**Large-format laser engraver for the inside of flat glass**

**Who needs it, and why**
- Glass processors want patterns inside partitions, doors and shelves. Small engravers can't take a full sheet.
- Our young company has three customers waiting. Their machines must run within six months of release.

**What it must do**
- Engrave anywhere in a work area of 1,500 x 3,000 mm, in glass up to 100 mm thick.
- Carry 500 kg of glass, spread over the table. 
- Join neighbouring parts of a pattern within 0.1 mm.
- Move between them at 200 mm/s or more.

**Where it works**
- Floor space 4.4 x 3.4 m, including all motion at work and the operator's place; height below 2.4 m.
- Loading height at most 1.2 m.
- At most 1.5 t without glass, for ordinary workshop floors.
- Indoors at 15 to 35 °C, with glass dust and spilt cleaning fluid.
- Supply 220 V single phase, 2 kW at most.

**What it must fit**
- A customer's monitor with VESA 100 holes, up to 500 mm wide, with keyboard and mouse. The moving parts must not reach them.
- The door switch of the customer's laser room: opening the door stops motion and beam.

**Rules**
- IEC 60825-1 for laser safety and IEC 60204-1 for electrical equipment.

**Volume and cost**
- 30 machines a year.
- Works cost of 30,000 euros each, for a selling price near 60,000.

---

## What a full sheet asks for

A full sheet 19 mm thick weighs 1.5 x 3.0 x 0.019 x 2,500 = 214 kg; the table has to carry 500 kg. The optics weigh far less, so they should move. The 0.1 mm joint between tiles governs ways and drives. The cost aim and 30 machines a year rule out dedicated tooling.

| Choice | Taken | Rejected, and why |
|---|---|---|
| Long motion | gantry over a fixed table | moving table: 3 m of table plus 3 m of travel needs over 6 m, and the bay has 4.4 m |
| Bed | welded steel tube | granite: 3.7 x 2.2 x 0.3 m weighs about 7 t |
| Laser | on the moving head | on the frame: a way error of 0.1 mrad over 4.5 m of mirror path shifts the beam 0.45 mm |
| Long drive | two ball screws | linear motors: two magnet tracks over 3 m long work against the cost aim |

## Engraving in tiles

Two mirrors turn ±10°, so the beam turns ±20°. With a 160 mm lens the field is 2 x 160 x 0.349 = 112 mm. The gantry steps from tile to tile, and a vertical slide sets the depth.

Travels are 3,050, 1,550 and 310 mm. The lens centre passes every edge of the work area, so no corner depends on the scan field. Its rim comes down to 175 mm above the table, and the focus lies 180 mm below the rim.

A fixed Z column carries its motor on top, and the machine stays at 2,100 mm.

## A bed that can be machined true

Four portals of 100 mm tube, 1,200 mm apart, carry two 100 x 100 x 5 girders. Eight feet level them. The rails lie beside the table and below it; the glass lies at 1,050 mm.

Long weldments warp. The rail seats are therefore short bars, welded on with spare stock. After straightening and stress relief they are milled in one setting with the bearing pads, and then ground. A shoulder on each seat aligns the rail.

A girder carries up to 1.7 kN midway between portals. As a simple span it sinks 1,700 x 1,200³ / (48 x 210,000 x 2.87 million) = 0.10 mm; being continuous, it sinks less. This changes the depth of the marks.

The 150 x 200 x 6 beam spans 1,940 mm. Carriage and head, estimated at 62 kg, bend it 608 x 1,940³ / (48 x 210,000 x 23.6 million) = 0.02 mm.

The table is two plates of 10 mm toughened glass, so that the spreading beam passes through it. They rest on 28 screw jacks: 500 kg gives each 175 N on average. The plates lift off for setting the jacks.

## Driving 3 m without whip

| Axis | Needed | Rated force at the nut |
|---|---|---|
| Y, two 750 W motors, 3:1 belts, lead 32 | 280 kg x 2 m/s² + 250 N drag + 110 N covers = 920 N | 2 x 2.4 x 3 x 0.85 x 2π / 0.032 = 2,400 N |
| X, 400 W, 2:1 belt, lead 20 | 62 kg x 2 m/s² = 124 N, plus friction | 680 N |
| Z, 200 W with brake, lead 5 | 31 kg x 9.81 = 304 N, plus friction | 680 N |

Moving masses and drag are estimates.

At 250 mm/s a Y screw turns at 470 rpm. With a core of about 29 mm and 3.2 m between bearings, it whips at about 775 rpm if both ends are held by bearing pairs, but at about 535 rpm with a single tail bearing. At the usual limit of 80% of these speeds, only the second pair allows 470 rpm. A lead of 10 would need 1,200 rpm even at 200 mm/s.

The tail pair slides 1.5 mm each way. A screw 20 K warmer than the bed grows 3,210 x 12e-6 x 20 = 0.8 mm.

One screw on one side would twist the gantry with 280 x 2 x 0.855 = 479 N m, against rail blocks only 180 mm apart. Two screws, run in step, avoid that.

Y runs on size 25 rails with two blocks a side, X on size 20 and Z on size 15 with four blocks each. If power fails, the spring brake holds the head.

## Keeping dust off the long ways

At a stretch of 10:1, two bellows would need 2 x 3,050 / 9 = 678 mm when shut. The bed has only 3,700 - 3,050 = 650 mm to spare. One bellows therefore runs ahead of each saddle, from 345 to 3,395 mm long, and a roll-up cover behind it.

To make room, the saddle's front is a nose 129 mm wide, over which the bellows closes. Flat bellows cover the X ways. The trough, gutters and drip trays roof the electrics.

## Pieces for thirty machines a year

| Pieces | Material | Process, and what it asks |
|---|---|---|
| Frame, columns, beam | S235 tube | saw, weld; stock on every precise face |
| Saddles | S235 plate, 19 mm | laser, grind both faces, drill |
| Nut housings | S235 | mill |
| Carriage, neck, Z base, Z slide, Z end plates, bearing blocks | aluminium 6061-T6 | mill; plain blocks with few settings |
| Hood, upright covers, skins, doors, tray | DC01 sheet, 1.2 to 3 mm | laser, bend, paint |
| Gutters, electrical panel, floor | galvanised DX51D | laser, bend; no painting |
| Table jacks | 11SMnPb30 hexagon bar | turn |
| Edge stops | acetal | turn; soft against glass |

Rails, screws, motors, bearings, way covers, chains, table glass, laser, scan head and lens are bought.

## Leads and the stop circuit

Eight leads run through a chain beside the table. Five go on through a second chain behind the beam, together with an earth wire for the Z column. The head's leads hang in a loop for Z. Chains and rubber entries open, so leads go in with their plugs on.

Two stop buttons, the key switch and the room's door feed a safety relay. It drops two contactors in series, which cut the drives, the laser and the mirrors' supply, and it sets the Z brake.

## Building and servicing it

1. Machine and paint the bed, level it, and fit rails and Y screws.
2. Fit the electrical panel and trough, then saddles, columns and beam.
3. Square and bolt the gantry; only then ream its dowel holes.
4. Add the X drive and carriage, then the beam's covers and bellows, and after them the Z column, head and optics.
5. Lay the leads, fit the Y way covers, upright covers, table and skins, then align the beam.

Six side doors and one front door lift off for service. Shims under each fixed bearing pair take up its width, so that the motor plate or mount clamps it.

## Check against the brief

| Target | Verdict |
|---|---|
| 1,500 x 3,000 mm | met: the lens centre covers it all, with travels of 1,550 x 3,050 mm that pass every edge by at least 5 mm |
| Glass 100 mm thick | met: at the lowest focus the rim is about 180 + 100/3 = 213 mm above the table, at the highest 280 mm, and it can go from 175 to 485 mm |
| 500 kg | met: 175 N a jack on average; the glass bends as a strip at about 3 MPa. Even six times that, for peaks over the jacks and at the holes, is 18 MPa, against 120 MPa for toughened glass by EN 12150-1 |
| Joints within 0.1 mm | missed: a Y screw that warms only 3 K between two neighbouring tiles can shift their joint by over 0.1 mm, so measuring scales along the Y and X ways must correct the position, at a higher works cost. Where scales and readers sit under the way covers, how their leads pass the chains and which inputs read them must still be worked out; then the joints are to be tested cold and warm |
| 200 mm/s | met by calculation: 250 mm/s in X and Y, with the Y screws at 470 rpm of the 620 allowed and the X screw at 750 of about 1,150 |
| 4.4 x 3.4 m, below 2.4 m | met for the machine: about 3.94 x 3.08 m with all axes and the console's swing, 4.24 m long with the drawer open; 2.10 m high. With the console at its outer stop, 20° out, an operator's place 600 mm wide and deep before the tray brings the width to 3.31 m; a swing of 60° would take 3.54 m. That place is assumed and leaves only 90 mm, so the customers have yet to confirm it. Doors opened for service need more room |
| Loading at 1.2 m | met: 1.05 m |
| 1.5 t | to be tested; estimated at 1,180 to 1,350 kg |
| 15 to 35 °C, dust and fluid | to be tested |
| 220 V, 2 kW | to be tested: all axes at rated force and full speed take about 0.95 kW before motor losses, the rest about 0.85 kW. This leaves 0.2 kW for losses, so the drives' torque limits must be set to keep the total below 2 kW |
| Monitor and keyboard clear | missed for the operator's arm: the monitor has its VESA 100 holes, and the moving parts stay about 50 mm clear at the closest, but an arm needs 120 mm by ISO 13854. So a fixed screen that nobody can reach over or round must part the operator's place from the head's path; it hinders loading from that side. Its height, its length and its fixings above the lift-off doors must still be worked out |
| Room door switch | provided; to be tested |
| IEC 60825-1 and 60204-1 | to be tested |
| First three in six months, 30 a year | to be tested; no dedicated tooling is needed, but delivery times and assembly hours must be worked out |
| 30,000 euros | not costed; tube bed, ball screws and bent sheet serve it, but a priced parts list with scales and screen is due before release |

Weak spots: the console swings only 20°, which keeps it out of the head's way and the operator inside the bay. The X bellows have little margin in their open and shut lengths, so the supplier must confirm both. With power off, only drag holds the gantry: an estimated 250 N, against up to 100 N from the roll-up covers. This stays open until the drag is measured; if it is too low, the Y motors need brakes.

The model that follows has neither the measuring scales nor the screen, and both hold up its release.

design.py (build123d, millimetres) builds the pieces and their assembly, and ends with product, the parts list, where each made piece names the folder of its shop programs. Part 1 of 6:

FILE: design.py
"""Large-format subsurface glass engraver: a moving gantry over a 1500 x 3000 work area."""

import math
from itertools import cycle
from types import SimpleNamespace as Sizes

from build123d import *


# ---- Sheet; the cut edges of every blank are broken 0.3 with a flap wheel before it is bent and coated, and are drawn square
SKIN_T, PANEL_T, BRACKET_T, SIDE_T, FLOOR_T, TRAY_T = 1.5, 1.2, 2, 2, 0.8, 3  # bent to an inner radius of one thickness
COVER_BEND, LONG_BEND = 2.5, 4  # inner radii of the long bends, which take wider dies

# ---- Bed frame, welded from tube
FRAME_W, FRAME_L, BAY = 2240, 3700, 1200
TUBE, TUBE_WALL, GIRDER_WALL, CONSOLE_LEG_WALL = 100, 4, 5, 6
COVER_M = 4  # thread of the screws that hold sheet to the frame: one diameter of it stands in the wall
PORTALS = [TUBE / 2 + k * BAY for k in range(4)]
BAYS = [y + BAY / 2 for y in PORTALS[:3]]
SILL_Z, SILL_H, LEG_H, POST_H = 160, 50, 445, 175
SILL_TOP = SILL_Z + SILL_H
LEG_X = (FRAME_W - TUBE) / 2
CROSS_Z = SILL_TOP + LEG_H + TUBE / 2
DECK_Z = CROSS_Z + TUBE / 2
GIRDER_Z = DECK_Z + TUBE / 2
STRINGER = (40, 40, 2)  # width, height, wall
TABLE_BEAM, TABLE_BEAM_PITCH = (50, 150, 2.5), 900
BEARER, BEARER_L, BEARER_PITCH = (40, 80, 2.5), 1340, 570
BEARERS = [FRAME_L / 2 + k * BEARER_PITCH for k in range(-3, 4)]
BEARER_Z = DECK_Z + TABLE_BEAM[1]
FOOT_X, FOOT_D, FOOT_H, FOOT_PLATE, FOOT_PLATE_T = 990, 85, 185, 70, 12

# ---- Table
TABLE_X, TABLE_W, TABLE_L, TABLE_T, TABLE_Z, TABLE_SEAM = -175, 1500, 3600, 10, 1050, 1
JACK_PITCH, JACK_HEAD, JACK_HEAD_H, JACK_L, JACK_STEM, JACK_THREAD, JACK_PAD = 550, 40, 12, 68, 16, 50, (38, 2)
JACK_PLATE = (38, 32, 12)
JACKS = [s * TABLE_W / 4 + t * JACK_PITCH / 2 for s in (-1, 1) for t in (-1, 1)]
EDGE_STOP_D, EDGE_STOP_H, EDGE_STOP_SINK, EDGE_STOP_Y, EDGE_STOP_PITCH = 30, 12, 6.5, 3070, 400  # rear datum of the glass
LIMITER_D, LIMITER_PLAY, LIMITER_PROUD = 9, 0.1, 0.3  # the screw seats on this steel sleeve, clear of the plastic
GLASS_HOLE, GLASS_WASHER, STOP_WASHER = 10, (6.4, 24, 1.5), (6.4, 18, 1.6)  # nylon lies on both faces of the table's glass
STOP_POST_BEARERS, STOP_POST_T, STOP_POST_LAP, STOP_POST_W = (1, 4), 20, 45, 22  # side datum of the glass
STOP_POST_Y = [BEARERS[k] + (BEARER[0] + STOP_POST_T) / 2 for k in STOP_POST_BEARERS]

# ---- Cabinet
BED_W, SKIRT_Z, FASCIA_TOP, FASCIA_DEPTH = 2250, 100, 1040, 50
TOP_CORNER, LOW_CORNER = (50, 100), (45, 60)
FASCIA_SCREW_X = [-1060, -360, 360, 1060]
FASCIA_SCREWS = [(x, z) for x in FASCIA_SCREW_X for z in (SILL_Z + SILL_H / 2, CROSS_Z)]
SKIN_TOP, SKIN_LEDGE_X, SKIN_LIP = 990, 990, 14
SKIN_SCREW_Y, SKIN_SCREW_Z = 33, (270, 470)  # y from the middle of a leg, z from the floor
SKIN_TOP_SCREW_Z = {1: 910, -1: 837}  # into the posts on the right, and the girder's spacers on the left
LEDGE_SCREW_X, LEDGE_SPACER, POST_CAP = 1082, 50, (24, TUBE - TUBE_WALL, 8)  # the ledge of the right skins is screwed down beside each seam
BOND_Y, BOND_Z, BOND_INSET = 30, (440, 400), 80  # earth screws on a leg, and the stud's distance from a door's hinged edge
SIDE_DOOR, SIDE_DOOR_Z = (950, 650, 36), 525
FRONT_DOOR, FRONT_DOOR_AT = (660, 280, 11), (625, 456)
DRAWER_FRONT, DRAWER_AT = (760, 250, 11), (-515, 480)
DOOR_LAP, DOOR_GAP, HINGE_D, HINGE_L, HINGE_OUT, HINGE_INSET = 20, 1, 12, 50, 7, 70
HANDLE, HANDLE_SCREWS, PULL_UP, PULL_CUT, PULL_KEY_X = (180, 50), (78, 15), 18, (130, 32), -75
LOCK_INSET, LOCK_BARREL, CAM_W, CAM_T, CAM_BITE, CAM_PLAY = 92, 20, 30, 6, 12, 0.6
LOCK_SCREWS = [(30, 0), (130, 0)]  # from the barrel
DOOR_TAB, DOOR_TAB_FOOT, DOOR_TAB_INSET, DOOR_TAB_PLAY = (40, 45, 3), 30, 150, 2  # under the window's top edge: a shut door can't be lifted off its pins
DRAWER, DRAWER_Z = (680, 450, 150), 385
SLIDE, SLIDE_Z, DRAWER_TRAVEL = (12.7, 450, 45), 440, 350
SLIDE_SCREW_Y, SLIDE_INNER_Y, RUNNER_H, RUNNER_FOOT = (70, 390), (40, 360), 270, 35
RUNNER_X = [DRAWER_AT[0] + s * (DRAWER[0] / 2 + SLIDE[0]) for s in (-1, 1)]
RUNNER_SCREW_X = [x + s * 22 for s, x in zip((-1, 1), RUNNER_X)]
SILL_SCREW_Y = 25  # top holes stand this far to each side of a sill's middle
FLOOR_W, FLOOR_LAP, FLOOR_LIP, FLOOR_SCREW_X = 2096, (1480, 40), 20, (-700, 0, 700)
FIT_SLOT, FIT_GAP = 12, 6  # sheet between two portals takes up the scatter of the welded frame in slots
FAN_AT, FAN_CUT, FAN_PITCH = [(-500, 430), (500, 430)], 116, 105  # rear fascia, seen from behind
PANEL_HOLE = 22.4  # for 22 mm buttons, lamps and glands
REAR_HOLES = {"inlet": (-860, 300), "socket": (-780, 300), "isolator": (-860, 560), "stop": (-450, 880)}
REAR_STUD, EARTH_STUD_L = (-780, 450), 12  # earth

# ---- Chain trough beside the table
TROUGH_X, TROUGH_TOP, TROUGH_LIP, TROUGH_FOOT = (600, 690), 1025, 40, 75
TROUGH_SCREW_X, TROUGH_ENTRY_Y, TROUGH_KERB = 540, 1980, 15
Y_CHAIN = Sizes(w=76, h=36, r=120, fixed=1760, moving=130, straight=1775, pitch=45)
X_CHAIN = Sizes(w=60, h=30, r=100, fixed=-110, moving=175, straight=860, pitch=40, y=360)
CHAIN_X = sum(TROUGH_X) / 2
CHAIN_SCREWS, CHAIN_COMB = (12, 30), 18  # from each end of a chain; the leads are tied to a comb there
ENTRY, ENTRY_FLANGE, ENTRY_TIGHT = (78, 40, 12), 3, 0.4  # split rubber plates grip the leads; their windows pass the largest plug

# ---- With the trough, gutters and drip trays roof the electrics; their joints lie on the cross members and are sealed
GUTTER_X, GUTTER_WALLS, GUTTER_SCREW_X = (950.5, 1066), (15, 225), 1010
DRIP_TRAY_X, DRIP_TRAY_WALLS, DRIP_TRAY_SCREW_X = (690.5, 849.5), (7, 7), 712

# ---- Axes: where they stand, and how far they go from there
GANTRY_X, GANTRY_SPAN, GANTRY_Y, CARRIAGE_X = -70, 1940, 2070, -130
Y_RANGE, X_RANGE, Z_RANGE, MIRROR_RANGE = (-1805, 1245), (-930, 620), (-285, 25), (-10, 10)

# ---- Profile rails of the HG series: rail, block and hole pattern
Y_GUIDE = Sizes(size=25, w=23, h=22, screw=6, sink=9, length=3400, block=(48, 84, 40), under=5.5, holes=(35, 35), tap=6, tap_depth=8)
X_GUIDE = Sizes(size=20, w=20, h=17.5, screw=5, sink=8.5, length=1900, block=(44, 77.5, 30), under=4.6, holes=(32, 36), tap=5, tap_depth=6)
Z_GUIDE = Sizes(size=15, w=15, h=15, screw=4, sink=5.3, length=520, block=(34, 61.4, 28), under=4.3, holes=(26, 26), tap=4, tap_depth=5)
RAIL_PITCH, RAIL_END = 60, 20
# Rail seats, pads and joint plates have 4 to 5.5 of stock, which the portal mill takes off the straightened, stress-relieved weldment.
# A seat: its span across the rail, its ground height, the height of the rail's datum shoulder, and the screws in one bar
Y_SEAT, X_SEAT = ((-20, 20), 14.5, 18, 15), ((-12.5, 17.5), 29.5, 32.5, 16)
SEAT_GAP = 2  # a seat is a row of short bars, welded on one by one and machined as one

# ---- Ball screws with their nuts, bearings, belts and motors
Y_DRIVE = Sizes(
    d=32, lead=32, span=3270, journal=25, fine=1.5, locknut=(38, 10), bearing=(52, 30), ring=34, shim=42, shoulder=44, buffer=(52, 22),
    nut=Sizes(d=58, length=82, flange=92, t=15, flats=68, holes=(32, 18.5), screw=8), housing=Sizes(w=92, t=50, below=37, screws=(30, 13), screw=8, play=0.05),
    block=Sizes(base=50, cap=40, h=94, t=40, bolts=(11, 34), bolt=8, sink=12, taps=(30, 20), tap=6),
    plate=(90, 10), seat=20, key=(6, 28), teeth=(24, 72), belt=(565, 20), centres=157.9, pulley_at=18, hub=(40, 14),
    motor=Sizes(watts=750, torque=2.4, flange=80, t=8, length=130, pilot=70, circle=90, screw=6, shaft=(19, 40), key=(6, 25)))
X_DRIVE = Sizes(
    d=25, lead=20, span=1727, journal=20, fine=1, locknut=(32, 9), bearing=(47, 28), ring=29, shim=37, shoulder=40, buffer=(42, 20),
    nut=Sizes(d=40, length=57, flange=62, t=12, flats=48, holes=(18, 18), screw=6), housing=Sizes(w=70, t=40, below=28, screws=(28, 11), screw=6, play=0.6),
    block=Sizes(base=28, cap=32, h=90, t=35, bolts=(9, 34), bolt=6, sink=7, taps=(19, 24), tap=5),
    plate=(62, 8), seat=16, key=(5, 22), teeth=(18, 36), belt=(450, 15), centres=156.8, pulley_at=15, hub=(34, 12),
    motor=Sizes(watts=400, torque=1.27, flange=60, t=7, length=100, pilot=50, circle=70, screw=5, shaft=(14, 30), key=(5, 20)))
Z_DRIVE = Sizes(
    d=16, lead=5, span=608.5, journal=12, fine=1, locknut=(21, 8), bearing=(28, 16), ring=18, shim=20, shoulder=23, buffer=(28, 12), seat=10,
    nut=Sizes(d=28, length=50, flange=48, t=10, flats=40, holes=(13.5, 13.5), screw=5), housing=Sizes(w=56, t=40, below=23, screws=(21, 12), screw=5, play=0.05),
    motor=Sizes(watts=200, torque=0.64, flange=80, t=8, length=100, pilot=70, circle=90, screw=6, shaft=(14, 30), key=None))
X_TAIL, Z_TAIL = Sizes(bore=20, d=42, w=12, ring=27), Sizes(bore=10, d=26, w=8, ring=15.1)  # bearings 6004 and 6000
BELT_PITCH, BELT_SLACK, SET_SCREW, PRESS, SQUEEZE = 5, 3, 4, 0.02, 0.03  # interference of a bearing in mm, and of rubber as a share
NIP, MOTOR_HUB = 0.04, 8  # a fixed bearing pair stands so far out of its seat, so that the motor plate or mount clamps it; the hub of a motor's pulley
SHIM = 0.5  # DIN 988 shim rings under each fixed pair, picked at assembly to suit its width, so that it stands out by NIP
THREAD_UNDER = 1  # a locknut's thread runs on under the bearing, so that the nut also clamps a narrow pair
X_LIP = (28, 5)  # bore and thickness of the X bearing block's back wall, on which the buffer bears
SLIP, FLOAT = 0.02, 1.5  # at a screw's tail the outer rings slide in their seat, this far each way
Z_TAIL_CAP, Z_TAIL_CAP_SCREWS = (54, 36, 2), [(-20, 0), (20, 0)]  # keeps glass dust out of the bearing, and its grease off the work
Y_SCREW_IN, Y_BLOCK_Y, Y_RAIL_Y, Y_PAD = 115, 3530, 1900, (50, 84, 15)
GUARD_Y, GUARD_L, GUARD_SKIRT, GUARD_SPACER, GUARD_END, GUARD_GAP = 3534, 128, (-181, -200), 10, -22, 3  # over a Y belt, from the middle of its girder
GUARD_SCREWS = [(-31, y) for y in (-44, 44)]
Y_SENSORS = {1: (342, 420, 3448), -1: (420,)}  # limits and homes on the right and the left girder; they sense the nut housings
SENSOR, SENSOR_HOLES, Y_SENSOR_UP = (36, 17, 17), (-13, -2.5), 26  # the Y sensors look over the nuts' flanges
X_SENSORS, X_SENSOR_Z, X_LEAD_HOLE = (-733, -660, 843), 46, 42  # a limit trips 2 to 3 beyond its axis's range, before the buffer
X_FLAG_GAP, X_FLAG_FOOT, X_FLAG_TOP, X_FLAG_SCREWS = 2, 26, 56, [(3, -10), (3, -30)]
Z_SENSORS, Z_SENSOR_X, Z_LEAD_LANE = (-185, 95, 159), 81.5, 92.5
Z_FLAG, Z_FLAG_Z, Z_FLAG_PITCH = (16, 30, 10), 107, 14
Z_STOP_X, Z_STOP_SPACER, Z_STOP = 25, 60, (14, 17)  # two buffers meet the slide 7 above its range, with all blocks on their rails

# ---- Gantry; y counts from the front of the uprights
SADDLE_X, SADDLE_Y, SADDLE_T, Y_BLOCKS = (-165, 75), (-30, 240), 19, (15, 195)
SADDLE_Z = GIRDER_Z + TUBE / 2 + Y_SEAT[1] + Y_GUIDE.block[2]
Y_NUT_Y = 80
COLUMN, COLUMN_L, COLUMN_PLATE = (80, 120, 6), 480, (140, 150, 15)
COLUMN_BOLTS = [(x, y) for x in (-57, 57) for y in (-55, 55)]
COLUMN_DOWELS = [(-57, 0), (57, 0)]  # drilled and reamed through both plates of a joint, once the gantry is squared and bolted
COLUMN_Z = SADDLE_Z + SADDLE_T + COLUMN_PLATE[2]
BEAM, BEAM_L, BEAM_PAD_T, BEAM_Y = (150, 200, 6), 2090, 20, 165
BEAM_FACE = BEAM_Y - BEAM[0] / 2
BEAM_Z = COLUMN_Z + COLUMN_L + COLUMN_PLATE[2] + BEAM_PAD_T + BEAM[1] / 2
X_PAD_T = 4  # under the screw's two blocks
X_RAIL_X, X_RAIL_Z, X_BLOCK_X, X_SCREW_Y = -75, 72, 930, BEAM_FACE - X_PAD_T - X_DRIVE.block.base
X_TAIL_T, X_TAIL_CAP = 20, 26
# heights on the gantry count from the middle of the beam
SHROUD_SPACER, COVER_SPACER = 45, 30
SHROUD_W, SHROUD_D, SHROUD_LOW = COLUMN[0] + 2 * (SHROUD_SPACER + SKIN_T), 550, -560
SHROUD_NOTCH = (210, 230, 72)  # the closed heel passes 30 above the rear fascia, and its step stops 105 before it
COVER_Z = BEAM[1] / 2 + COVER_SPACER
COVER_L, COVER_LIP, COVER_D, TOP_COVER_D = GANTRY_SPAN - SHROUD_W - 1, 24, 450, 300
SHROUD_SCREWS = [(BEAM_Y + y, z) for y in (-35, 35) for z in (-500, -200)]
SHROUD_WINDOW = (BEAM_Y + 110, -440)  # cable entry of the right upright
RISER_X = GANTRY_X + GANTRY_SPAN / 2 - 30  # the leads run straight through that entry, and turn upward no sooner than here
COVER_TONGUE, COLUMN_EARTH_Z = (15, (390, 440)), SHROUD_WINDOW[1]  # the bottom cover rests on the liners
COVER_SCREWS = [(x, BEAM_Y + y) for x in (-750, 0, 750) for y in (-45, 45)]
COWL, COWL_AT = (90, 280, 31), (40, 150)
JUNCTION, JUNCTION_AT, JUNCTION_SCREWS = (75, 60, 64), (588, 165), 47
X_BELLOWS = Sizes(w=2 * COVER_Z - 2, fold=22, folds=48, cloth=1, end=2, y=3)  # runs behind the lips of both covers, and ahead of the screw's blocks
CHAIN_BRACKET_Y, CHAIN_BRACKET_T, CHAIN_BRACKET_SCREWS = (Y_NUT_Y, Y_CHAIN.moving), 3, [(-125, 92), (-125, 118)]

# ---- Covers of the Y ways: a bellows ahead of each saddle and a roll-up cover behind it; x counts outward from the girder's middle, and z from its top
Y_COVER_X, GIRDER_TOP = (-135, 60), GIRDER_Z + TUBE / 2
Y_BELLOWS = Sizes(fold=28, folds=96, cloth=1, skirt=13, end=2)
BELLOWS_CARRIER = Sizes(every=6, t=1, play=1, weld=6)  # the stiffener of every sixth fold slides on the girder
NOSE_PLAY, SADDLE_R = 4, 3  # ahead of its nut housing a saddle is a narrow nose, over which the bellows closes
NOSE_INSET = Y_BELLOWS.fold + Y_BELLOWS.cloth + NOSE_PLAY
NOSE_X, NOSE_Z = (Y_COVER_X[0] + NOSE_INSET, Y_COVER_X[1] - NOSE_INSET), (SADDLE_Z - GIRDER_TOP, SADDLE_Z + SADDLE_T - GIRDER_TOP)
Y_BELLOWS_L, Y_BELLOWS_TOP = GANTRY_Y + Y_NUT_Y, NOSE_Z[1] + NOSE_INSET
BAND = Sizes(w=Y_COVER_X[1] - Y_COVER_X[0], t=0.4, stroke=3200, x=sum(Y_COVER_X) / 2, z=sum(NOSE_Z) / 2)
BAND_CASE = Sizes(w=BAND.w + 20, y=(3613, 3678), h=70, wall=1.5, cap=8, slot=3, roller=40, coil=52, foot=(20, 2))
BAND_BAR = Sizes(w=BAND.w + 30, y=GANTRY_Y + SADDLE_Y[1], t=5, h=16, groove=3)
BAND_CASE_SCREWS, BAND_BAR_SCREWS = [(x, BAND_CASE.y[1] + 12) for x in (-30, 30)], [BAND.x + x for x in (-105, 105)]

# ---- Carriage and Z column; x counts from the middle of the column
X_BLOCK_TOP = BEAM_FACE - X_SEAT[1] - X_GUIDE.block[2]
# The carriage runs to the right of the column: the lens reaches the whole table, and the head stays 80 clear of a monitor 500 wide over the console's whole swing
CARRIAGE, CARRIAGE_H, X_BLOCKS = (60, 360), 196, (100, 320)
CARRIAGE_Y, NECK_X, NECK_W, NECK_FRONT = X_BLOCK_TOP - 25, sum(CARRIAGE) / 2, 100, -25
OFFSET_X, OFFSET_T = (-55, NECK_X + NECK_W / 2), 25
Z_BACK = NECK_FRONT - OFFSET_T
Z_BASE_BOLTS, Z_BASE_DOWELS = [(x, z) for x in (-39, 39) for z in (-72, 0, 72)], [(0, -50), (0, 50)]
Z_DOWEL_SLOT = (6, 8)  # the upper dowel places the Z base; the lower one stands in an upright slot, and only keeps it plumb
NECK_BOLTS, NECK_DOWELS = ([(NECK_X + x, z) for x, z in points] for points in (Z_BASE_BOLTS, Z_BASE_DOWELS))
Z_W, Z_LOW, Z_HIGH, Z_BASE_T, Z_CHANNEL = 190, -205, 360, 30, (60, 20)
Z_FACE = Z_BACK - Z_BASE_T
Z_RAIL_X, Z_RAIL_Z, Z_SCREW_Y, Z_FRONT = 55, 60, Z_BACK - 35, Z_BACK - 76
Z_TOP_T, Z_FOOT_T, Z_END_BOLTS = 25, 20, [(x, Z_BACK - Z_BASE_T / 2) for x in (-78, -54, 54, 78)]
Z_COVER_X, Z_SIDE_Z, Z_SIDE_W = 70, (-160, 80, 320), 56
MOUNT_H, MOUNT_BORE, MOUNT_FLOOR, MOUNT_BOLTS, COUPLING = 57, 50, 10, [(x, y) for x in (-20, 20) for y in (-12, 12)], (32, 32)
SLIDE_W, SLIDE_H, SLIDE_T, SLIDE_MID, SLIDE_CHANNEL, Z_BLOCK_PITCH = 240, 160, 25, 171, (198, 10), 96
SLIDE_BACK = Z_FACE - Z_GUIDE.block[2]
Z_STOPS = [(s * Z_STOP_X, SLIDE_BACK - (SLIDE_T - SLIDE_CHANNEL[1]) / 2) for s in (-1, 1)]
Z_NUT_Z = 108
HEAD_BOLTS = [(x, SLIDE_MID + z) for x in (-109.5, 109.5) for z in (-60, 0, 60)]
DUCT_X, DUCT_L, DUCT_Z, DUCT_H = (-40, 95), 462, 230, 115
DUCT_SCREWS, DUCT_EAR = [(38, 205), (72, 205), (-22, 332), (78, 332)], (30, 27)
DUCT_LANE, DUCT_OUT_Y, DUCT_LEVEL, CHAIN_ARM_W = 10, Z_BACK + 60, DUCT_Z + 32, 44
SPLITTER_AT, SPLITTER_SIZE, Z_LEAD_AT, Z_EARTH_AT = (42, 300), (24, 50, 22), (82, 305), (0, DUCT_LEVEL)

# ---- Head
HOOD_X, HOOD_Z, HOOD_FRONT, HOOD_CHAMFER = (-150, 650), (-49, 252), -340, (25, 39)
HEAD_BACK, HEAD_T, END_T = SLIDE_BACK - SLIDE_T, 12, 8
HEAD_X = (HOOD_X[0] + END_T, HOOD_X[1] - END_T)
BASE_TOP, HEAD_TOP = HOOD_Z[0] + HEAD_T, HOOD_Z[1] - PANEL_T
# The lens focuses 180 below its rim, and the rim comes down to 175 above the table.
LENS_AT, LENS_D, LENS_H, MIRROR_GAP, LIGHT_Z = (90, -245), 90, 48, 14, 35
LIGHT_Y = LENS_AT[1] + MIRROR_GAP
SCANNER_X, SCANNER_Y, SCANNER_H, SCANNER_BRACKET_T = (LENS_AT[0] - 68, LENS_AT[0] + 48), (LENS_AT[1] - 50, LENS_AT[1] + 60), 120, 15
SCANNER_SCREWS = [(LIGHT_Y + y, LIGHT_Z + z) for y in (-26, 26) for z in (-24, 24)]
SCANNER_PINS = [(LIGHT_Y + y, LIGHT_Z) for y in (-26, 26)]
BRACKET_FEET = [(SCANNER_X[1] + SCANNER_BRACKET_T / 2, LIGHT_Y + y) for y in (-48, 48)]
EXPANDER_X, EXPANDER_MOUNT = 185, (22, 64)  # the mount sets the expander on the beam in height, side, pitch and yaw
EXPANDER_FEET = [(EXPANDER_X - EXPANDER_MOUNT[0] / 2, LIGHT_Y + y) for y in (-22, 22)]
LASER_X, LASER_W, LASER_H = (300, 560), 120, 125
LASER_FEET = [(x, LIGHT_Y + y) for x in (LASER_X[0] + 40, LASER_X[1] - 40) for y in (-70, 70)]
BACK_SCREWS = [(x, HEAD_BACK - HEAD_T / 2) for x in (-110, 70, 250, 430, 610)]
END_SCREWS_BACK = [(HEAD_BACK - HEAD_T / 2, z) for z in (10, 110, 210)]
END_SCREWS_BASE = [(y, HOOD_Z[0] + HEAD_T / 2) for y in (-285, -180)]
HOOD_SCREW_Y, HOOD_SCREW_X = (-310, -165), (100, 400)
HEAD_FAN_AT, HEAD_FAN_PITCH, LAMP_AT = (-250, 170), 50, (-175, 60)
HEAD_ENTRY_AT, HEAD_LANES = (562, 190), {"laser": 15, "scanner": -15}  # the two leads through the back plate

# ---- Console
PIVOT, ARM_SWING, ARM_RANGE = (1245, PORTALS[1], 625), -30, (0, 20)  # over this swing the tray stays out of the head's way, and the operator inside the bay
WALL_BOLT_Z = (530, 635)
WALL_PLATE, WALL_PLATE_Z, STUB, LUG_T, KNUCKLE_R, KNUCKLE_L = (100, 165, 10), 592.5, (40, 60, 3), 8, 30, 42
BUSH, BUSH_FLANGE, STUB_L, HEEL = (20, 24, 15), (30, 2.5), 70, (10, 21)
PIVOT_PLAY = 1  # the arm rests on its lower bush; this room over the upper one takes up the scatter of the welded clevis
PIN_D, PIN_HEAD, PIN_THREAD, PIN_TAIL, PIN_RELIEF = BUSH[0] - 0.06, (30, 6), 16, 27, 4
ARM, ARM_KNEE, ARM_RISE, POST_TOP = (50, 50, 3), 135, 170, 520
TRAY_W, TRAY_BACK, TRAY_FRONT, TRAY_BOW, TRAY_CORNER, TRAY_RIM, TRAY_TURN = 600, 170, -175, 700, 40, 68, 30
REST_W, REST_H, REST_R, REST_LEAN, VESA_Z = 450, 350, 110, 5, 220
TRAY_FLANGE_T, TRAY_FLANGE = 6, [(265, -50), (265, 50), (60, 125), (-60, 125), (-265, 50), (-265, -50), (-60, -125), (60, -125)]
TRAY_STUDS = [(x, y) for x in (-225, 225) for y in (-30, 30)] + [(0, -100), (0, 100)]
TRAY_BUTTONS = {"stop": 140, "key": 92, "reset": 54, "USB": 16, "video": -22, "12 V": -60}  # along the right rim

# ---- Electrics; on the panel a place is (y, z)
PANEL_X, PANEL_Z, PANEL_FLANGE = 800, (165, 700), 35
PANEL_SCREWS = [(PANEL_X - 22, z) for z in (SILL_Z + SILL_H / 2, CROSS_Z - 25)]
PANEL_BRACKET, PANEL_SLOT_Y = (50, 40), PORTALS[2] - TUBE / 2 - 28
DRIVE_SIZE, DRIVE_Z, DRIVE_Y = (60, 160, 150), 550, {"X": 1760, "Z": 1930, "right": 2040, "left": 2150}
SUPPLY_SIZE, SUPPLY_AT = (97, 159, 38), {"24 V": (2300, 550), "15 V": (2300, 280)}
BOARD, BOARD_AT, BOARD_HOLES, BOARD_SPACER = (170, 110, 1.6), (1540, 550), [(x, y) for x in (-80, 0, 80) for y in (-50, 50)], 10
BOARD_PLUGS = {"24 V": (-65, -42), "fan 1": (-51, -42), "fan 2": (-41, -42), "safety": (-31, -42), "brake": (-21, -42), **{f"Y sensor {k + 1}": (-8 + 13 * k, -42) for k in range(4)},
               "gantry": (54, -42), "stop": (71, -42), "PC": (-45, 42), **{axis + " drive": (-4 + 22 * k, 42) for k, axis in enumerate(DRIVE_Y)}}
DIN_L, DIN_AT, TERMINALS, TERMINAL_PITCH = 460, (1690, 280), 15, 12
DIN_UNITS = {"Safety relay": (1475, 22.5, 100, 110), "Terminal row": (1640, TERMINALS * TERMINAL_PITCH, 60, 48), "Contactor": (1760, 45, 80, 86), "Breaker": (1860, 36, 82, 70)}  # y, width, height, depth
CONTACTOR_PITCH = 50  # two stand in series
FILTER_SIZE, FILTER_AT = (55, 90, 45), (2020, 280)
EARTH_AT = {name: (2110 + 25 * k, 280) for k, name in enumerate(("supply", "frame", "rear fascia", "gantry"))}
WIRE_DUCT, WIRE_DUCT_AT = (1000, 60, 60), (BAYS[1], 410)
PANEL_WINDOW, PANEL_WINDOWS = (380, 44), [BAYS[1] + y for y in (-225, 225)]
MAINS_PLUG, MAINS_PLUG_Y = (38, 50, 24), FRAME_L + 380
SMALL_GROMMET, LARGE_GROMMET, ARM_GROMMET, LEG_GROMMET = (12, 9, 16), (24, 18, 12), (28, 24, 5), (28, 24, 16)  # hole, bore, length; 24 passes an HDMI plug
TOOTH_WASHER = (4.3, 8, 0.9)
SHELF_X, SHELF_LIP = (300, 950), 25
RACK_X, RACK_W, RACKS = 625, 430, {"Laser controller": (280, 400, 222), "Computer": (860, 450, 177)}  # y, depth, height
CABLE_TRAY_X, CABLE_TRAY_H = (540, 740), 40
SHELF_SCREW_X = (CABLE_TRAY_X[0] + 20, 860)
# diameter, and the lane across the Y chain; the first five go on through the X chain, and the last runs only there
CHAIN_LEADS = {"laser": (12, -29), "scanner": (9, -17), "Z power": (8, -7), "Z encoder": (6, 1.5), "sensors": (7, 9.5), "X power": (8, 18.5), "X encoder": (6, 27.5), "earth": (4, 33.5), "Z earth": (4, 16.5)}
X_LANE_SHIFT = 8

PITCH = {3: 0.5, 4: 0.7, 5: 0.8, 6: 1, 8: 1.25, 10: 1.5, 12: 1.75, 16: 2, 20: 2.5}
CLEAR = {3: 3.4, 4: 4.5, 5: 5.5, 6: 6.6, 8: 9, 10: 11, 12: 13.5, 16: 17.5, 20: 22}
HEAD = {3: 5.5, 4: 7, 5: 8.5, 6: 10, 8: 13, 10: 16, 12: 18}
SINK = {3: 6.5, 4: 8, 5: 10, 6: 11, 8: 14.5, 10: 18}
CLINCH = {3: (4.2, 6.3), 4: (5.4, 7.9), 5: (6.4, 8.7)}
WAYS = {"+X": (1, 0, 0), "-X": (-1, 0, 0), "+Y": (0, 1, 0), "-Y": (0, -1, 0), "+Z": (0, 0, 1), "-Z": (0, 0, -1)}
UP, DOWN, CUT = (Align.CENTER, Align.CENTER, Align.MIN), (Align.CENTER, Align.CENTER, Align.MAX), Mode.SUBTRACT


# ======== Features
def frame(origin, z, x=None):
    """A place whose z axis, and x axis if given, point the named ways."""
    return Plane(origin, WAYS[x or ("+Y" if z[1] == "X" else "+X")], WAYS[z]).location


def on(way, level, points=((0, 0),)):
    """Places on the face that looks this way; the points give the two other coordinates, in x, y, z order."""
    k = "XYZ".index(way[1])
    return [frame((*p[:k], level, *p[k:]), way) for p in points]


def about(middle, size):
    return middle - size / 2, middle + size / 2


def corners(a, b, middle=(0, 0)):
    return [(middle[0] + s * a, middle[1] + t * b) for s in (-1, 1) for t in (-1, 1)]


def block(x, y, z, mode=Mode.ADD):
    """A box; each size is a span, or a length about zero."""
    spans = [sorted(s) if isinstance(s, (tuple, list)) else about(0, s) for s in (x, y, z)]
    with Locations([tuple(sum(s) / 2 for s in spans)]):
        Box(*(b - a for a, b in spans), mode=mode)


def disc(d, z0, z1, mode=Mode.ADD):
    with Locations((0, 0, min(z0, z1))):
        Cylinder(d / 2, abs(z1 - z0), align=UP, mode=mode)


def holes(places, d, depth):
    with Locations(places):
        Cylinder(d / 2, depth, align=DOWN, mode=CUT)


def tapped(places, m, depth):
    """Blind threads over their deeper core holes."""
    holes(places, round(m - PITCH[m] + 0.01, 1), depth + 2 * PITCH[m])
    holes(places, m, depth)


def counterbored(places, m, depth, sink):
    holes(places, CLEAR[m], depth)
    holes(places, SINK[m], sink)


def seat(places, d, depth):
    """A fitted bore with its lead-in."""
    holes(places, d, depth)
    with Locations(places):
        Cone(d / 2 - 0.5, d / 2 + 0.5, 1, align=DOWN, mode=CUT)


def windows(places, w, h, depth, r=5):
    with BuildSketch() as shape:
        RectangleRounded(w, h, r) if 2 * r < min(w, h) else SlotOverall(max(w, h), min(w, h), rotation=90 * (h > w))
    for place in places:
        extrude(place * shape.sketch, amount=-depth, mode=CUT)


def outline(points, r=0):
    with BuildSketch() as shape:
        Polygon(*points, align=None)
        if r:
            fillet(shape.vertices(), r)
    return shape.sketch


def rounded(x, y, r):
    x, y = (s if isinstance(s, tuple) else about(0, s) for s in (x, y))
    return outline([(x[0], y[0]), (x[1], y[0]), (x[1], y[1]), (x[0], y[1])], r)


def sweep_along(section, axis, span, mode=Mode.ADD):
    """Extrudes a section, drawn in the two other coordinates, over a span of the axis."""
    plane = {"X": Plane.YZ.offset(span[0]), "Y": Plane.XZ.offset(-span[0]), "Z": Plane.XY.offset(span[0])}[axis]
    extrude(plane * section, amount=span[1] - span[0], dir=WAYS["+" + axis], mode=mode)


def turned(profile, mode=Mode.ADD):
    """Revolves (radius, z) points about z."""
    revolve(Plane.XZ * outline(profile), Axis.Z, mode=mode)


def tube(section, length, axis):
    """Hollow section, centred; section is the two outer sizes and the wall."""
    w, h, wall = section
    sweep_along(rounded(w, h, 1.5 * wall), axis, about(0, length))
    sweep_along(rounded(w - 2 * wall, h - 2 * wall, 0.5 * wall), axis, about(0, length), CUT)


def folded(points, t, radii=None):
    """Section of a bent sheet: one face runs through the points, with the metal on its left."""
    p = [Vector(*q) for q in points]
    ways = [(b - a).normalized() for a, b in zip(p, p[1:])]
    left = [Vector(-w.Y, w.X) for w in ways]
    edges = [Edge.make_line(p[k], p[k] + left[k] * t) for k in (0, -1)]
    for side in (0, t):
        start = p[0] + left[0] * side
        for k in range(1, len(p) - 1):
            turn = math.atan2(ways[k - 1].cross(ways[k]).Z, ways[k - 1].dot(ways[k]))
            back = ((radii[k - 1] if radii else t) + t * (turn > 0)) * math.tan(abs(turn) / 2)
            a, b = p[k] - ways[k - 1] * back + left[k - 1] * side, p[k] + ways[k] * back + left[k] * side
            edges += [Edge.make_line(start, a), Edge.make_tangent_arc(a, ways[k - 1], b)]
            start = b
        edges.append(Edge.make_line(start, p[-1] + left[-1] * side))
    return Face(Wire(edges))


def pan(plane, points, depths, t, r=None):
    """A sheet whose outer face fills an anticlockwise outline on the plane. depths: a flange behind each edge, or 0."""
    p, r = [Vector(*q) for q in points], r or t
    ways = [(b - a).normalized() for a, b in zip(p, p[1:] + p[:1])]
    inward = [Vector(-w.Y, w.X) for w in ways]
    lines = [a + n * (r + 2 * t if depth else 0) for a, n, depth in zip(p, inward, depths)]
    flat = [lines[k] + ways[k] * ((lines[k - 1] - lines[k]).dot(inward[k - 1]) / ways[k].dot(inward[k - 1])) for k in range(len(p))]
    extrude(plane * outline([(q.X, q.Y) for q in flat]), amount=t, dir=-plane.z_dir)
    for k, depth in enumerate(depths):
        if depth:
            a, b = (plane.from_local_coords(q) for q in (flat[k], flat[(k + 1) % len(p)]))
            along = (b - a).normalized()
            first, last = (t / 2 if depths[j % len(p)] else 0 for j in (k - 1, k + 1))
            across = Plane(a + along * first, along.cross(plane.z_dir), along)
            extrude(across * folded([(0, 0), (r + 2 * t, 0), (r + 2 * t, depth)], t, [r]), amount=(b - a).length - first - last, dir=along)


def rectangle(x, y):
    x, y = (s if isinstance(s, tuple) else about(0, s) for s in (x, y))
    return [(x[0], y[0]), (x[1], y[0]), (x[1], y[1]), (x[0], y[1])]


def rail_holes(guide):
    return [RAIL_END - guide.length / 2 + k * RAIL_PITCH for k in range(round((guide.length - 2 * RAIL_END) / RAIL_PITCH) + 1)]


def girder_x(side):
    return GANTRY_X + side * GANTRY_SPAN / 2


# ======== Bed frame
def make_sill():
    with BuildPart() as sill:
        tube((TUBE, SILL_H, TUBE_WALL), FRAME_W, "X")
        holes(on("-Z", -SILL_H / 2, [(-FOOT_X, 0), (FOOT_X, 0)]), CLEAR[20], TUBE_WALL)
        holes(on("-Z", -SILL_H / 2, [(x, s * SILL_SCREW_Y) for x in FLOOR_SCREW_X for s in (-1, 1)]), COVER_M, TUBE_WALL)
        for way, y in (("-Y", -TUBE / 2), ("+Y", TUBE / 2)):
            holes(on(way, y, [(x, 0) for x in (*FASCIA_SCREW_X, PANEL_SCREWS[0][0])]), COVER_M, TUBE_WALL)
        holes(on("+Z", SILL_H / 2, [(x, s * SILL_SCREW_Y) for x in (*RUNNER_SCREW_X, *SHELF_SCREW_X) for s in (-1, 1)]), COVER_M, TUBE_WALL)
    return sill.part


def make_cross_member():
    with BuildPart() as cross:
        tube((TUBE, TUBE, TUBE_WALL), FRAME_W, "X")
        for way, y in (("-Y", -TUBE / 2), ("+Y", TUBE / 2)):
            holes(on(way, y, [*((x, 0) for x in FASCIA_SCREW_X), (PANEL_SCREWS[1][0], PANEL_SCREWS[1][1] - CROSS_Z)]), COVER_M, TUBE_WALL)
        holes(on("+Z", TUBE / 2, [(x, s * SILL_SCREW_Y) for x in (TROUGH_SCREW_X, DRIP_TRAY_SCREW_X, GUTTER_SCREW_X) for s in (-1, 1)]), COVER_M, TUBE_WALL)
    return cross.part


LEG_Z = SILL_TOP + LEG_H / 2


def make_leg(wall=TUBE_WALL):
    """Its outer face looks along +x."""
    with BuildPart() as leg:
        tube((TUBE, TUBE, wall), LEG_H, "Z")
        holes(on("+X", TUBE / 2, [(s * SKIN_SCREW_Y, z - LEG_Z) for s in (-1, 1) for z in SKIN_SCREW_Z]), COVER_M, wall)
        holes(on("-X", -TUBE / 2, [(s * BOND_Y, z - LEG_Z) for s in (-1, 1) for z in BOND_Z]), COVER_M, wall)
        holes(on("-X", -TUBE / 2, [(0, PIVOT[2] - LEG_Z)]), SMALL_GROMMET[0], wall)  # vent for welding
    return leg.part


def make_console_leg():
    with BuildPart() as leg:
        add(make_leg(CONSOLE_LEG_WALL))
        holes(on("+X", TUBE / 2, [(s * SKIN_SCREW_Y, z - LEG_Z) for s in (-1, 1) for z in WALL_BOLT_Z]), 6, CONSOLE_LEG_WALL)
        holes(on("+X", TUBE / 2, [(0, PIVOT[2] - LEG_Z)]), LEG_GROMMET[0], TUBE)  # console leads
    return leg.part


def make_skin_post():
    """Stands on a cross member's right end, and backs the top of two skins."""
    with BuildPart() as post:
        tube((SILL_H, TUBE, TUBE_WALL), POST_H, "Z")
        holes(on("+X", SILL_H / 2, [(s * SKIN_SCREW_Y, SKIN_TOP_SCREW_Z[1] - DECK_Z - POST_H / 2) for s in (-1, 1)]), COVER_M, TUBE_WALL)
    return post.part


def make_post_cap():
    """Lies on a skin post, and takes the spacers under the ledge."""
    w, length, t = POST_CAP
    with BuildPart() as cap:
        extrude(rounded(w, length, 4), amount=t)
        holes(on("+Z", t, [(0, s * SKIN_SCREW_Y) for s in (-1, 1)]), COVER_M, t)
    return cap.part


def make_stringer():
    with BuildPart() as stringer:
        tube(STRINGER, BAY - TUBE, "Y")
        holes(on("-Z", -STRINGER[1] / 2), 8, STRINGER[2])  # vent for welding
    return stringer.part


SKIN_SPACERS = [y + s * (BAY / 2 - SKIN_SCREW_Y) for y in BAYS for s in (-1, 1)]
SKIN_SPACER = FRAME_W / 2 + GANTRY_X - GANTRY_SPAN / 2 - TUBE / 2


def make_girder(side):
    with BuildPart() as girder:
        tube((TUBE, TUBE, GIRDER_WALL), FRAME_L, "Y")
        holes(on("-X" if side > 0 else "+X", -side * TUBE / 2, [(y - FRAME_L / 2, Y_SENSOR_UP + z) for y in Y_SENSORS[side] for z in SENSOR_HOLES]), 3, GIRDER_WALL)
        holes(on("+Z", TUBE / 2, [(side * x, GUARD_Y + y - FRAME_L / 2) for x, y in GUARD_SCREWS]), 5, GIRDER_WALL)
        holes(on("+Z", TUBE / 2, [(x, y - FRAME_L / 2) for x, y in BAND_CASE_SCREWS]), COVER_M, GIRDER_WALL)
        if side < 0:
            holes(on("-X", -TUBE / 2, [(y - FRAME_L / 2, SKIN_TOP_SCREW_Z[side] - GIRDER_Z) for y in SKIN_SPACERS]), COVER_M, GIRDER_WALL)
    return girder.part


def make_right_girder():
    return make_girder(1)


def make_left_girder():
    return make_girder(-1)


def make_table_beam():
    with BuildPart() as beam:
        tube(TABLE_BEAM, FRAME_L, "Y")
    return beam.part


def make_bearer():
    with BuildPart() as bearer:
        tube(BEARER, BEARER_L, "X")
        holes(on("+Z", BEARER[1] / 2, [(x, 0) for x in JACKS]), CLEAR[16], BEARER[2])
    return bearer.part


def make_jack_plate():
    length, w, t = JACK_PLATE
    with BuildPart() as plate:
        extrude(rounded(length, w, 4), amount=t)
        holes(on("+Z", t), JACK_STEM, t)
    return plate.part


def make_foot_plate():
    with BuildPart() as plate:
        extrude(rounded(FOOT_PLATE, FOOT_PLATE, 5), amount=FOOT_PLATE_T)
        holes(on("+Z", FOOT_PLATE_T), 20, FOOT_PLATE_T)
    return plate.part


def seat_length(section):
    return section[3] * RAIL_PITCH - SEAT_GAP


def seat_bars(guide, section):
    """Where the bars lie along their rail."""
    screws, count = rail_holes(guide), section[3]
    return [Pos(0, y - (count - 1) * RAIL_PITCH / 2, 0) for y in screws[::-count]]


def make_rail_seat(guide, section):
    """The rail is pushed against the shoulder while its screws are tightened."""
    span, height, shoulder, count = section
    with BuildPart() as bar:
        block(span, seat_length(section), (0, height))
        block((guide.w / 2, span[1]), seat_length(section), (height, shoulder))
        places = on("+Z", height, [(0, (k - (count - 1) / 2) * RAIL_PITCH) for k in range(count)])
        holes(places, guide.screw, height) if height < 3 * guide.screw else tapped(places, guide.screw, 13)
    return bar.part


def make_y_rail_seat():
    return make_rail_seat(Y_GUIDE, Y_SEAT)


def make_x_rail_seat():
    return make_rail_seat(X_GUIDE, X_SEAT)


def make_bearing_pad():
    with BuildPart() as pad:
        extrude(rounded(*Y_PAD[:2], 3), amount=Y_PAD[2])
        holes(on("+Z", Y_PAD[2], corners(*Y_DRIVE.block.bolts)), Y_DRIVE.block.bolt, Y_PAD[2])
    return pad.part


# ======== Table
def make_table_plate():
    """The beam passes through it and spreads. It lifts off, so that each jack can be set to a gauge on the head."""
    with BuildPart() as plate:
        extrude(rounded(TABLE_W / 2 - TABLE_SEAM, TABLE_L, 2), amount=TABLE_T)
        holes(on("+Z", TABLE_T, [(s * EDGE_STOP_PITCH / 2, EDGE_STOP_Y - FRAME_L / 2) for s in (-1, 1)]), GLASS_HOLE, TABLE_T)
    return plate.part


def make_table_jack():
    """The head's top is z = 0. The stem is M16."""
    stem = JACK_STEM / 2
    with BuildPart() as jack:
        hexagon(JACK_HEAD, -JACK_HEAD_H, 0)
        turned([(0, -JACK_HEAD_H), (stem, -JACK_HEAD_H), (stem, 1.5 - JACK_L), (stem - 1.5, -JACK_L), (0, -JACK_L)])
    return jack.part


SIDE_STOP_X = TABLE_X + (TABLE_W + EDGE_STOP_D) / 2


def make_stop_post():
    """From the side of a bearer's end, between the table and the trough's lip, up beside the table's edge."""
    heel, (left, right) = TABLE_X + BEARER_L / 2, about(SIDE_STOP_X - 1, STOP_POST_W)
    foot, low, high = BEARER_Z + BEARER[1] - STOP_POST_LAP, TROUGH_TOP + 2, TABLE_Z - TABLE_T - 3
    shape = [(heel - STOP_POST_LAP, foot), (heel, foot), (TROUGH_X[0] - TROUGH_LIP - 10, low), (right, low), (right, TABLE_Z), (left, TABLE_Z), (left, high), (heel - STOP_POST_LAP, high)]
    with BuildPart() as post:
        sweep_along(outline(shape), "Y", about(0, STOP_POST_T))
        tapped(on("+Z", TABLE_Z, [(SIDE_STOP_X, 0)]), 6, 13)
    return post.part


def make_edge_stop():
    r = EDGE_STOP_D / 2
    with BuildPart() as stop:
        turned([(0, 0), (r, 0), (r, EDGE_STOP_H - 1), (r - 1, EDGE_STOP_H), (0, EDGE_STOP_H)])
        holes(on("+Z", EDGE_STOP_H), LIMITER_D, EDGE_STOP_H)
        holes(on("+Z", EDGE_STOP_H), SINK[6], EDGE_STOP_SINK)
    return stop.part


def deck_screws(x):
    """Where a sheet as long as a bay is screwed to two cross members."""
    return [(x, s * (BAY / 2 - SILL_SCREW_Y)) for s in (-1, 1)]


def trough_screws():
    return deck_screws(TROUGH_SCREW_X - CHAIN_X)


def make_trough():
    """Kerb, floor, outer wall and lip; x counts from the chain's middle and z from the cross members."""
    x0, x1 = (x - CHAIN_X for x in TROUGH_X)
    kerb, top = x0 - TROUGH_FOOT - 4, TROUGH_TOP - DECK_Z - PANEL_T
    with BuildPart() as trough:
        sweep_along(folded([(kerb, TROUGH_KERB), (kerb, 0), (x1, 0), (x1, top), (x1 + TROUGH_LIP, top)], PANEL_T), "Y", about(0, BAY - 1))
        holes(on("+Z", PANEL_T, trough_screws()), CLEAR[COVER_M], PANEL_T)
    return trough.part


def make_middle_trough():
    with BuildPart() as trough:
        add(make_trough())
        windows(on("+Z", PANEL_T, [(0, TROUGH_ENTRY_Y - BAYS[1])]), *ENTRY[:2], PANEL_T)
        holes(on("+Z", PANEL_T, [(0, Y_CHAIN.fixed - BAYS[1] - y) for y in CHAIN_SCREWS]), CLEAR[5], PANEL_T)
    return trough.part


def make_trough_wall():
    x0, top = TROUGH_X[0] - CHAIN_X, TROUGH_TOP - DECK_Z
    with BuildPart() as wall:
        sweep_along(folded([(x0 - TROUGH_FOOT, PANEL_T), (x0, PANEL_T), (x0, top), (x0 - TROUGH_LIP, top)], PANEL_T), "Y", about(0, BAY - 1))
        holes(on("+Z", 2 * PANEL_T, trough_screws()), CLEAR[COVER_M], PANEL_T)
    return wall.part

def make_roof(span, walls, screw_x):
    """A channel as long as a bay; z = 0 lies on the cross members."""
    with BuildPart() as roof:
        sweep_along(folded([(span[0], walls[0]), (span[0], 0), (span[1], 0), (span[1], walls[1])], FLOOR_T), "Y", about(0, BAY - 1))
        holes(on("+Z", FLOOR_T, deck_screws(screw_x)), CLEAR[COVER_M], FLOOR_T)
    return roof.part


def make_gutter():
    """Outside the right girder; its tall wall closes the way under the skin's ledge."""
    return make_roof(GUTTER_X, GUTTER_WALLS, GUTTER_SCREW_X)


def make_drip_tray():
    """Under the right Y screw, from the trough to the girder."""
    return make_roof(DRIP_TRAY_X, DRIP_TRAY_WALLS, DRIP_TRAY_SCREW_X)


# ======== Cabinet
def fascia():
    """The eight-sided pan of both ends; its inner face is y = 0."""
    h = BED_W / 2
    right = [(h - LOW_CORNER[0], SKIRT_Z), (h, SKIRT_Z + LOW_CORNER[1]), (h, FASCIA_TOP - TOP_CORNER[1]), (h - TOP_CORNER[0], FASCIA_TOP)]
    pan(Plane.XZ.offset(SKIN_T), right + [(-x, z) for x, z in right[::-1]], [FASCIA_DEPTH] * 7 + [FASCIA_DEPTH / 2], SKIN_T, LONG_BEND)
    holes(on("-Y", -SKIN_T, FASCIA_SCREWS), CLEAR[COVER_M], SKIN_T)


def make_front_fascia():
    with BuildPart() as front:
        fascia()
        for size, at in ((FRONT_DOOR, FRONT_DOOR_AT), (DRAWER_FRONT, DRAWER_AT)):
            windows(on("-Y", -SKIN_T, [at]), size[0] - 2 * DOOR_LAP, size[1] - 2 * DOOR_LAP, SKIN_T)
    return front.part


def fan_screws():
    return [p for at in FAN_AT for p in corners(FAN_PITCH / 2, FAN_PITCH / 2, at)]


def make_rear_fascia():
    with BuildPart() as rear:
        fascia()
        holes(on("-Y", -SKIN_T, FAN_AT), FAN_CUT, SKIN_T)
        holes(on("-Y", -SKIN_T, fan_screws()), CLEAR[4], SKIN_T)
        holes(on("-Y", -SKIN_T, REAR_HOLES.values()), PANEL_HOLE, SKIN_T)
        holes(on("-Y", -SKIN_T, [REAR_STUD]), 5, SKIN_T)
        windows(on("-Y", -SKIN_T, [(0, FAN_AT[0][1] + 18 * k) for k in range(-5, 6)]), 300, 6, SKIN_T)  # air outlet
    return rear.part


LEDGE_SCREWS = [(LEDGE_SCREW_X - FRAME_W / 2, s * (BAY / 2 - SKIN_SCREW_Y)) for s in (-1, 1)]


def skin_screws(side):
    return [(s * (BAY / 2 - SKIN_SCREW_Y), z) for s in (-1, 1) for z in (*SKIN_SCREW_Z, SKIN_TOP_SCREW_Z[side])]


def make_side_skin(side, notch=0):
    """Follows the fascia's corners; its inner face is x = 0. notch: the end that leaves room for the console's wall plate."""
    slope, shoulder = TOP_CORNER[0] / TOP_CORNER[1], FASCIA_TOP - TOP_CORNER[1]
    top = SIDE_T - slope * (SKIN_TOP - shoulder)
    lip = SKIN_LEDGE_X - FRAME_W / 2 if side > 0 else top - SKIN_LIP
    section = [(SIDE_T - LOW_CORNER[0] + 5, SKIRT_Z + 4), (SIDE_T, SILL_Z - 3), (SIDE_T, shoulder), (top, SKIN_TOP), (lip, SKIN_TOP)]
    with BuildPart() as skin:
        sweep_along(folded(section, SIDE_T), "Y", about(0, BAY - 1))
        windows(on("+X", SIDE_T, [(0, SIDE_DOOR_Z)]), SIDE_DOOR[0] - 2 * DOOR_LAP, SIDE_DOOR[1] - 2 * DOOR_LAP, SIDE_T)
        holes(on("+X", SIDE_T, skin_screws(side)), CLEAR[COVER_M], SIDE_T)
        if side > 0:
            holes(on("+Z", SKIN_TOP, LEDGE_SCREWS), CLEAR[COVER_M], SIDE_T)
        if notch:
            windows(on("+X", SIDE_T, [(notch * BAY / 2, WALL_PLATE_Z)]), WALL_PLATE[0] + 3, WALL_PLATE[1] + 3, SIDE_T)
    return skin.part


def make_right_front_skin():
    return make_side_skin(1, notch=1)


def make_right_middle_skin():
    return make_side_skin(1, notch=-1)


def make_right_rear_skin():
    return make_side_skin(1)


def make_left_skin():
    return make_side_skin(-1)


def make_door(size):
    """A pan whose rim is z = 0 and whose face looks along z; the lock is at -x and the hinges at +x."""
    w, h, depth = size
    lock = LOCK_INSET - w / 2
    with BuildPart() as door:
        pan(Plane.XY.offset(depth), rectangle(w, h), [depth] * 4, PANEL_T)
        holes(on("+Z", depth, [(lock, 0)]), LOCK_BARREL + 0.5, PANEL_T)
        holes(on("+Z", depth, [(lock + x, y) for x, y in LOCK_SCREWS]), CLEAR[4], PANEL_T)
        holes(on("+Z", depth, [(w / 2 - BOND_INSET, 0)]), 5, PANEL_T)  # earth stud
    return door.part


def make_front_door():
    return make_door(FRONT_DOOR)


def make_side_door():
    return make_door(SIDE_DOOR)


def make_door_tab():
    """An angle that stands along +y on the inside of a door's face; its top is z = 0."""
    w, length, t = DOOR_TAB
    with BuildPart() as tab:
        sweep_along(folded([(0, DOOR_TAB_FOOT), (0, 0), (length, 0)], t), "X", about(0, w))
    return tab.part


def make_lock_cam():
    reach = LOCK_INSET - DOOR_LAP + CAM_BITE
    with BuildPart() as cam:
        extrude(rounded((-reach, CAM_W / 2), CAM_W, 8), amount=CAM_T)
        block(8.3, 8.3, (0, CAM_T), CUT)
    return cam.part


def pull_cut(way, level, height):
    windows(on(way, level, [(0, height)]), *PULL_CUT, PANEL_T, r=3)
    holes(on(way, level, [(s * HANDLE_SCREWS[0], height + HANDLE_SCREWS[1]) for s in (-1, 1)]), CLEAR[4], PANEL_T)


def make_drawer_front():
    w, h, depth = DRAWER_FRONT
    with BuildPart() as front:
        pan(Plane.XY.offset(depth), rectangle(w, h), [depth] * 4, PANEL_T)
        pull_cut("+Z", depth, PULL_UP)
    return front.part


DRAWER_Y = -SKIN_T - DOOR_GAP - DRAWER_FRONT[2] + PANEL_T


def make_drawer():
    """Its underside is z = 0 and its front y = 0."""
    w, depth, h = DRAWER
    with BuildPart() as drawer:
        pan(Plane((0, depth / 2, 0), (1, 0, 0), (0, 0, -1)), rectangle(w, depth), [h] * 4, PANEL_T)
        pull_cut("-Y", 0, DRAWER_AT[1] + PULL_UP - DRAWER_Z)
        holes(on("+X", w / 2, [(y - DRAWER_Y, SLIDE_Z - DRAWER_Z) for y in SLIDE_INNER_Y]), CLEAR[4], w)
    return drawer.part


def make_drawer_runner():
    """Stands on two sills; the face that carries the slide is x = 0."""
    ends = BAY / 2 + TUBE / 2
    with BuildPart() as runner:
        sweep_along(folded([(-RUNNER_FOOT, 0), (0, 0), (0, RUNNER_H), (-15, RUNNER_H)], SKIN_T), "Y", about(0, 2 * ends - 10))
        holes(on("+Z", SKIN_T, [(RUNNER_SCREW_X[0] - RUNNER_X[0], s * (BAY / 2 + t * SILL_SCREW_Y)) for s in (-1, 1) for t in (-1, 1)]), CLEAR[COVER_M], SKIN_T)
        holes(on("+X", 0, [(s * (ends - y), SLIDE_Z - SILL_TOP) for s in (-1, 1) for y in SLIDE_SCREW_Y]), CLEAR[4], SKIN_T)
    return runner.part


FLOOR_SCREWS = [p for x in FLOOR_SCREW_X for p in deck_screws(x)]


def make_floor_pan():
    """Closes one bay, and laps under its sills; its underside is z = 0."""
    (width, lap), x = FLOOR_LAP, FLOOR_W / 2
    with BuildPart() as floor:
        sweep_along(folded([(-x, FLOOR_LIP), (-x, 0), (x, 0), (x, FLOOR_LIP)], FLOOR_T, [COVER_BEND] * 2), "Y", about(0, BAY - TUBE - 2 * FIT_GAP))
        block(width, BAY - TUBE + 2 * lap, (0, FLOOR_T))
        windows(on("+Z", FLOOR_T, FLOOR_SCREWS), CLEAR[COVER_M], FIT_SLOT, FLOOR_T)
    return floor.part


def rack_screws(name):
    y, depth, _ = RACKS[name]
    return corners(RACK_W / 2 + 14, depth / 2 - 40, (RACK_X, y))


def shelf_screws():
    return [(x, y) for x in SHELF_SCREW_X for y in (PORTALS[0] - SILL_SCREW_Y, PORTALS[1] - SILL_SCREW_Y)]


def make_shelf():
    x0, x1 = SHELF_X
    with BuildPart() as shelf:
        sweep_along(folded([(x0, SHELF_LIP), (x0, 0), (x1, 0), (x1, SHELF_LIP)], SKIN_T), "Y", (5, PORTALS[1] - 5))
        holes(on("+Z", SKIN_T, shelf_screws()), CLEAR[COVER_M], SKIN_T)
        holes(on("+Z", SKIN_T, [p for name in RACKS for p in rack_screws(name)]), CLINCH[5][0], SKIN_T)
    return shelf.part


def cable_tray_screws():
    return [(SHELF_SCREW_X[0], y + SILL_SCREW_Y) for y in PORTALS[1:]]
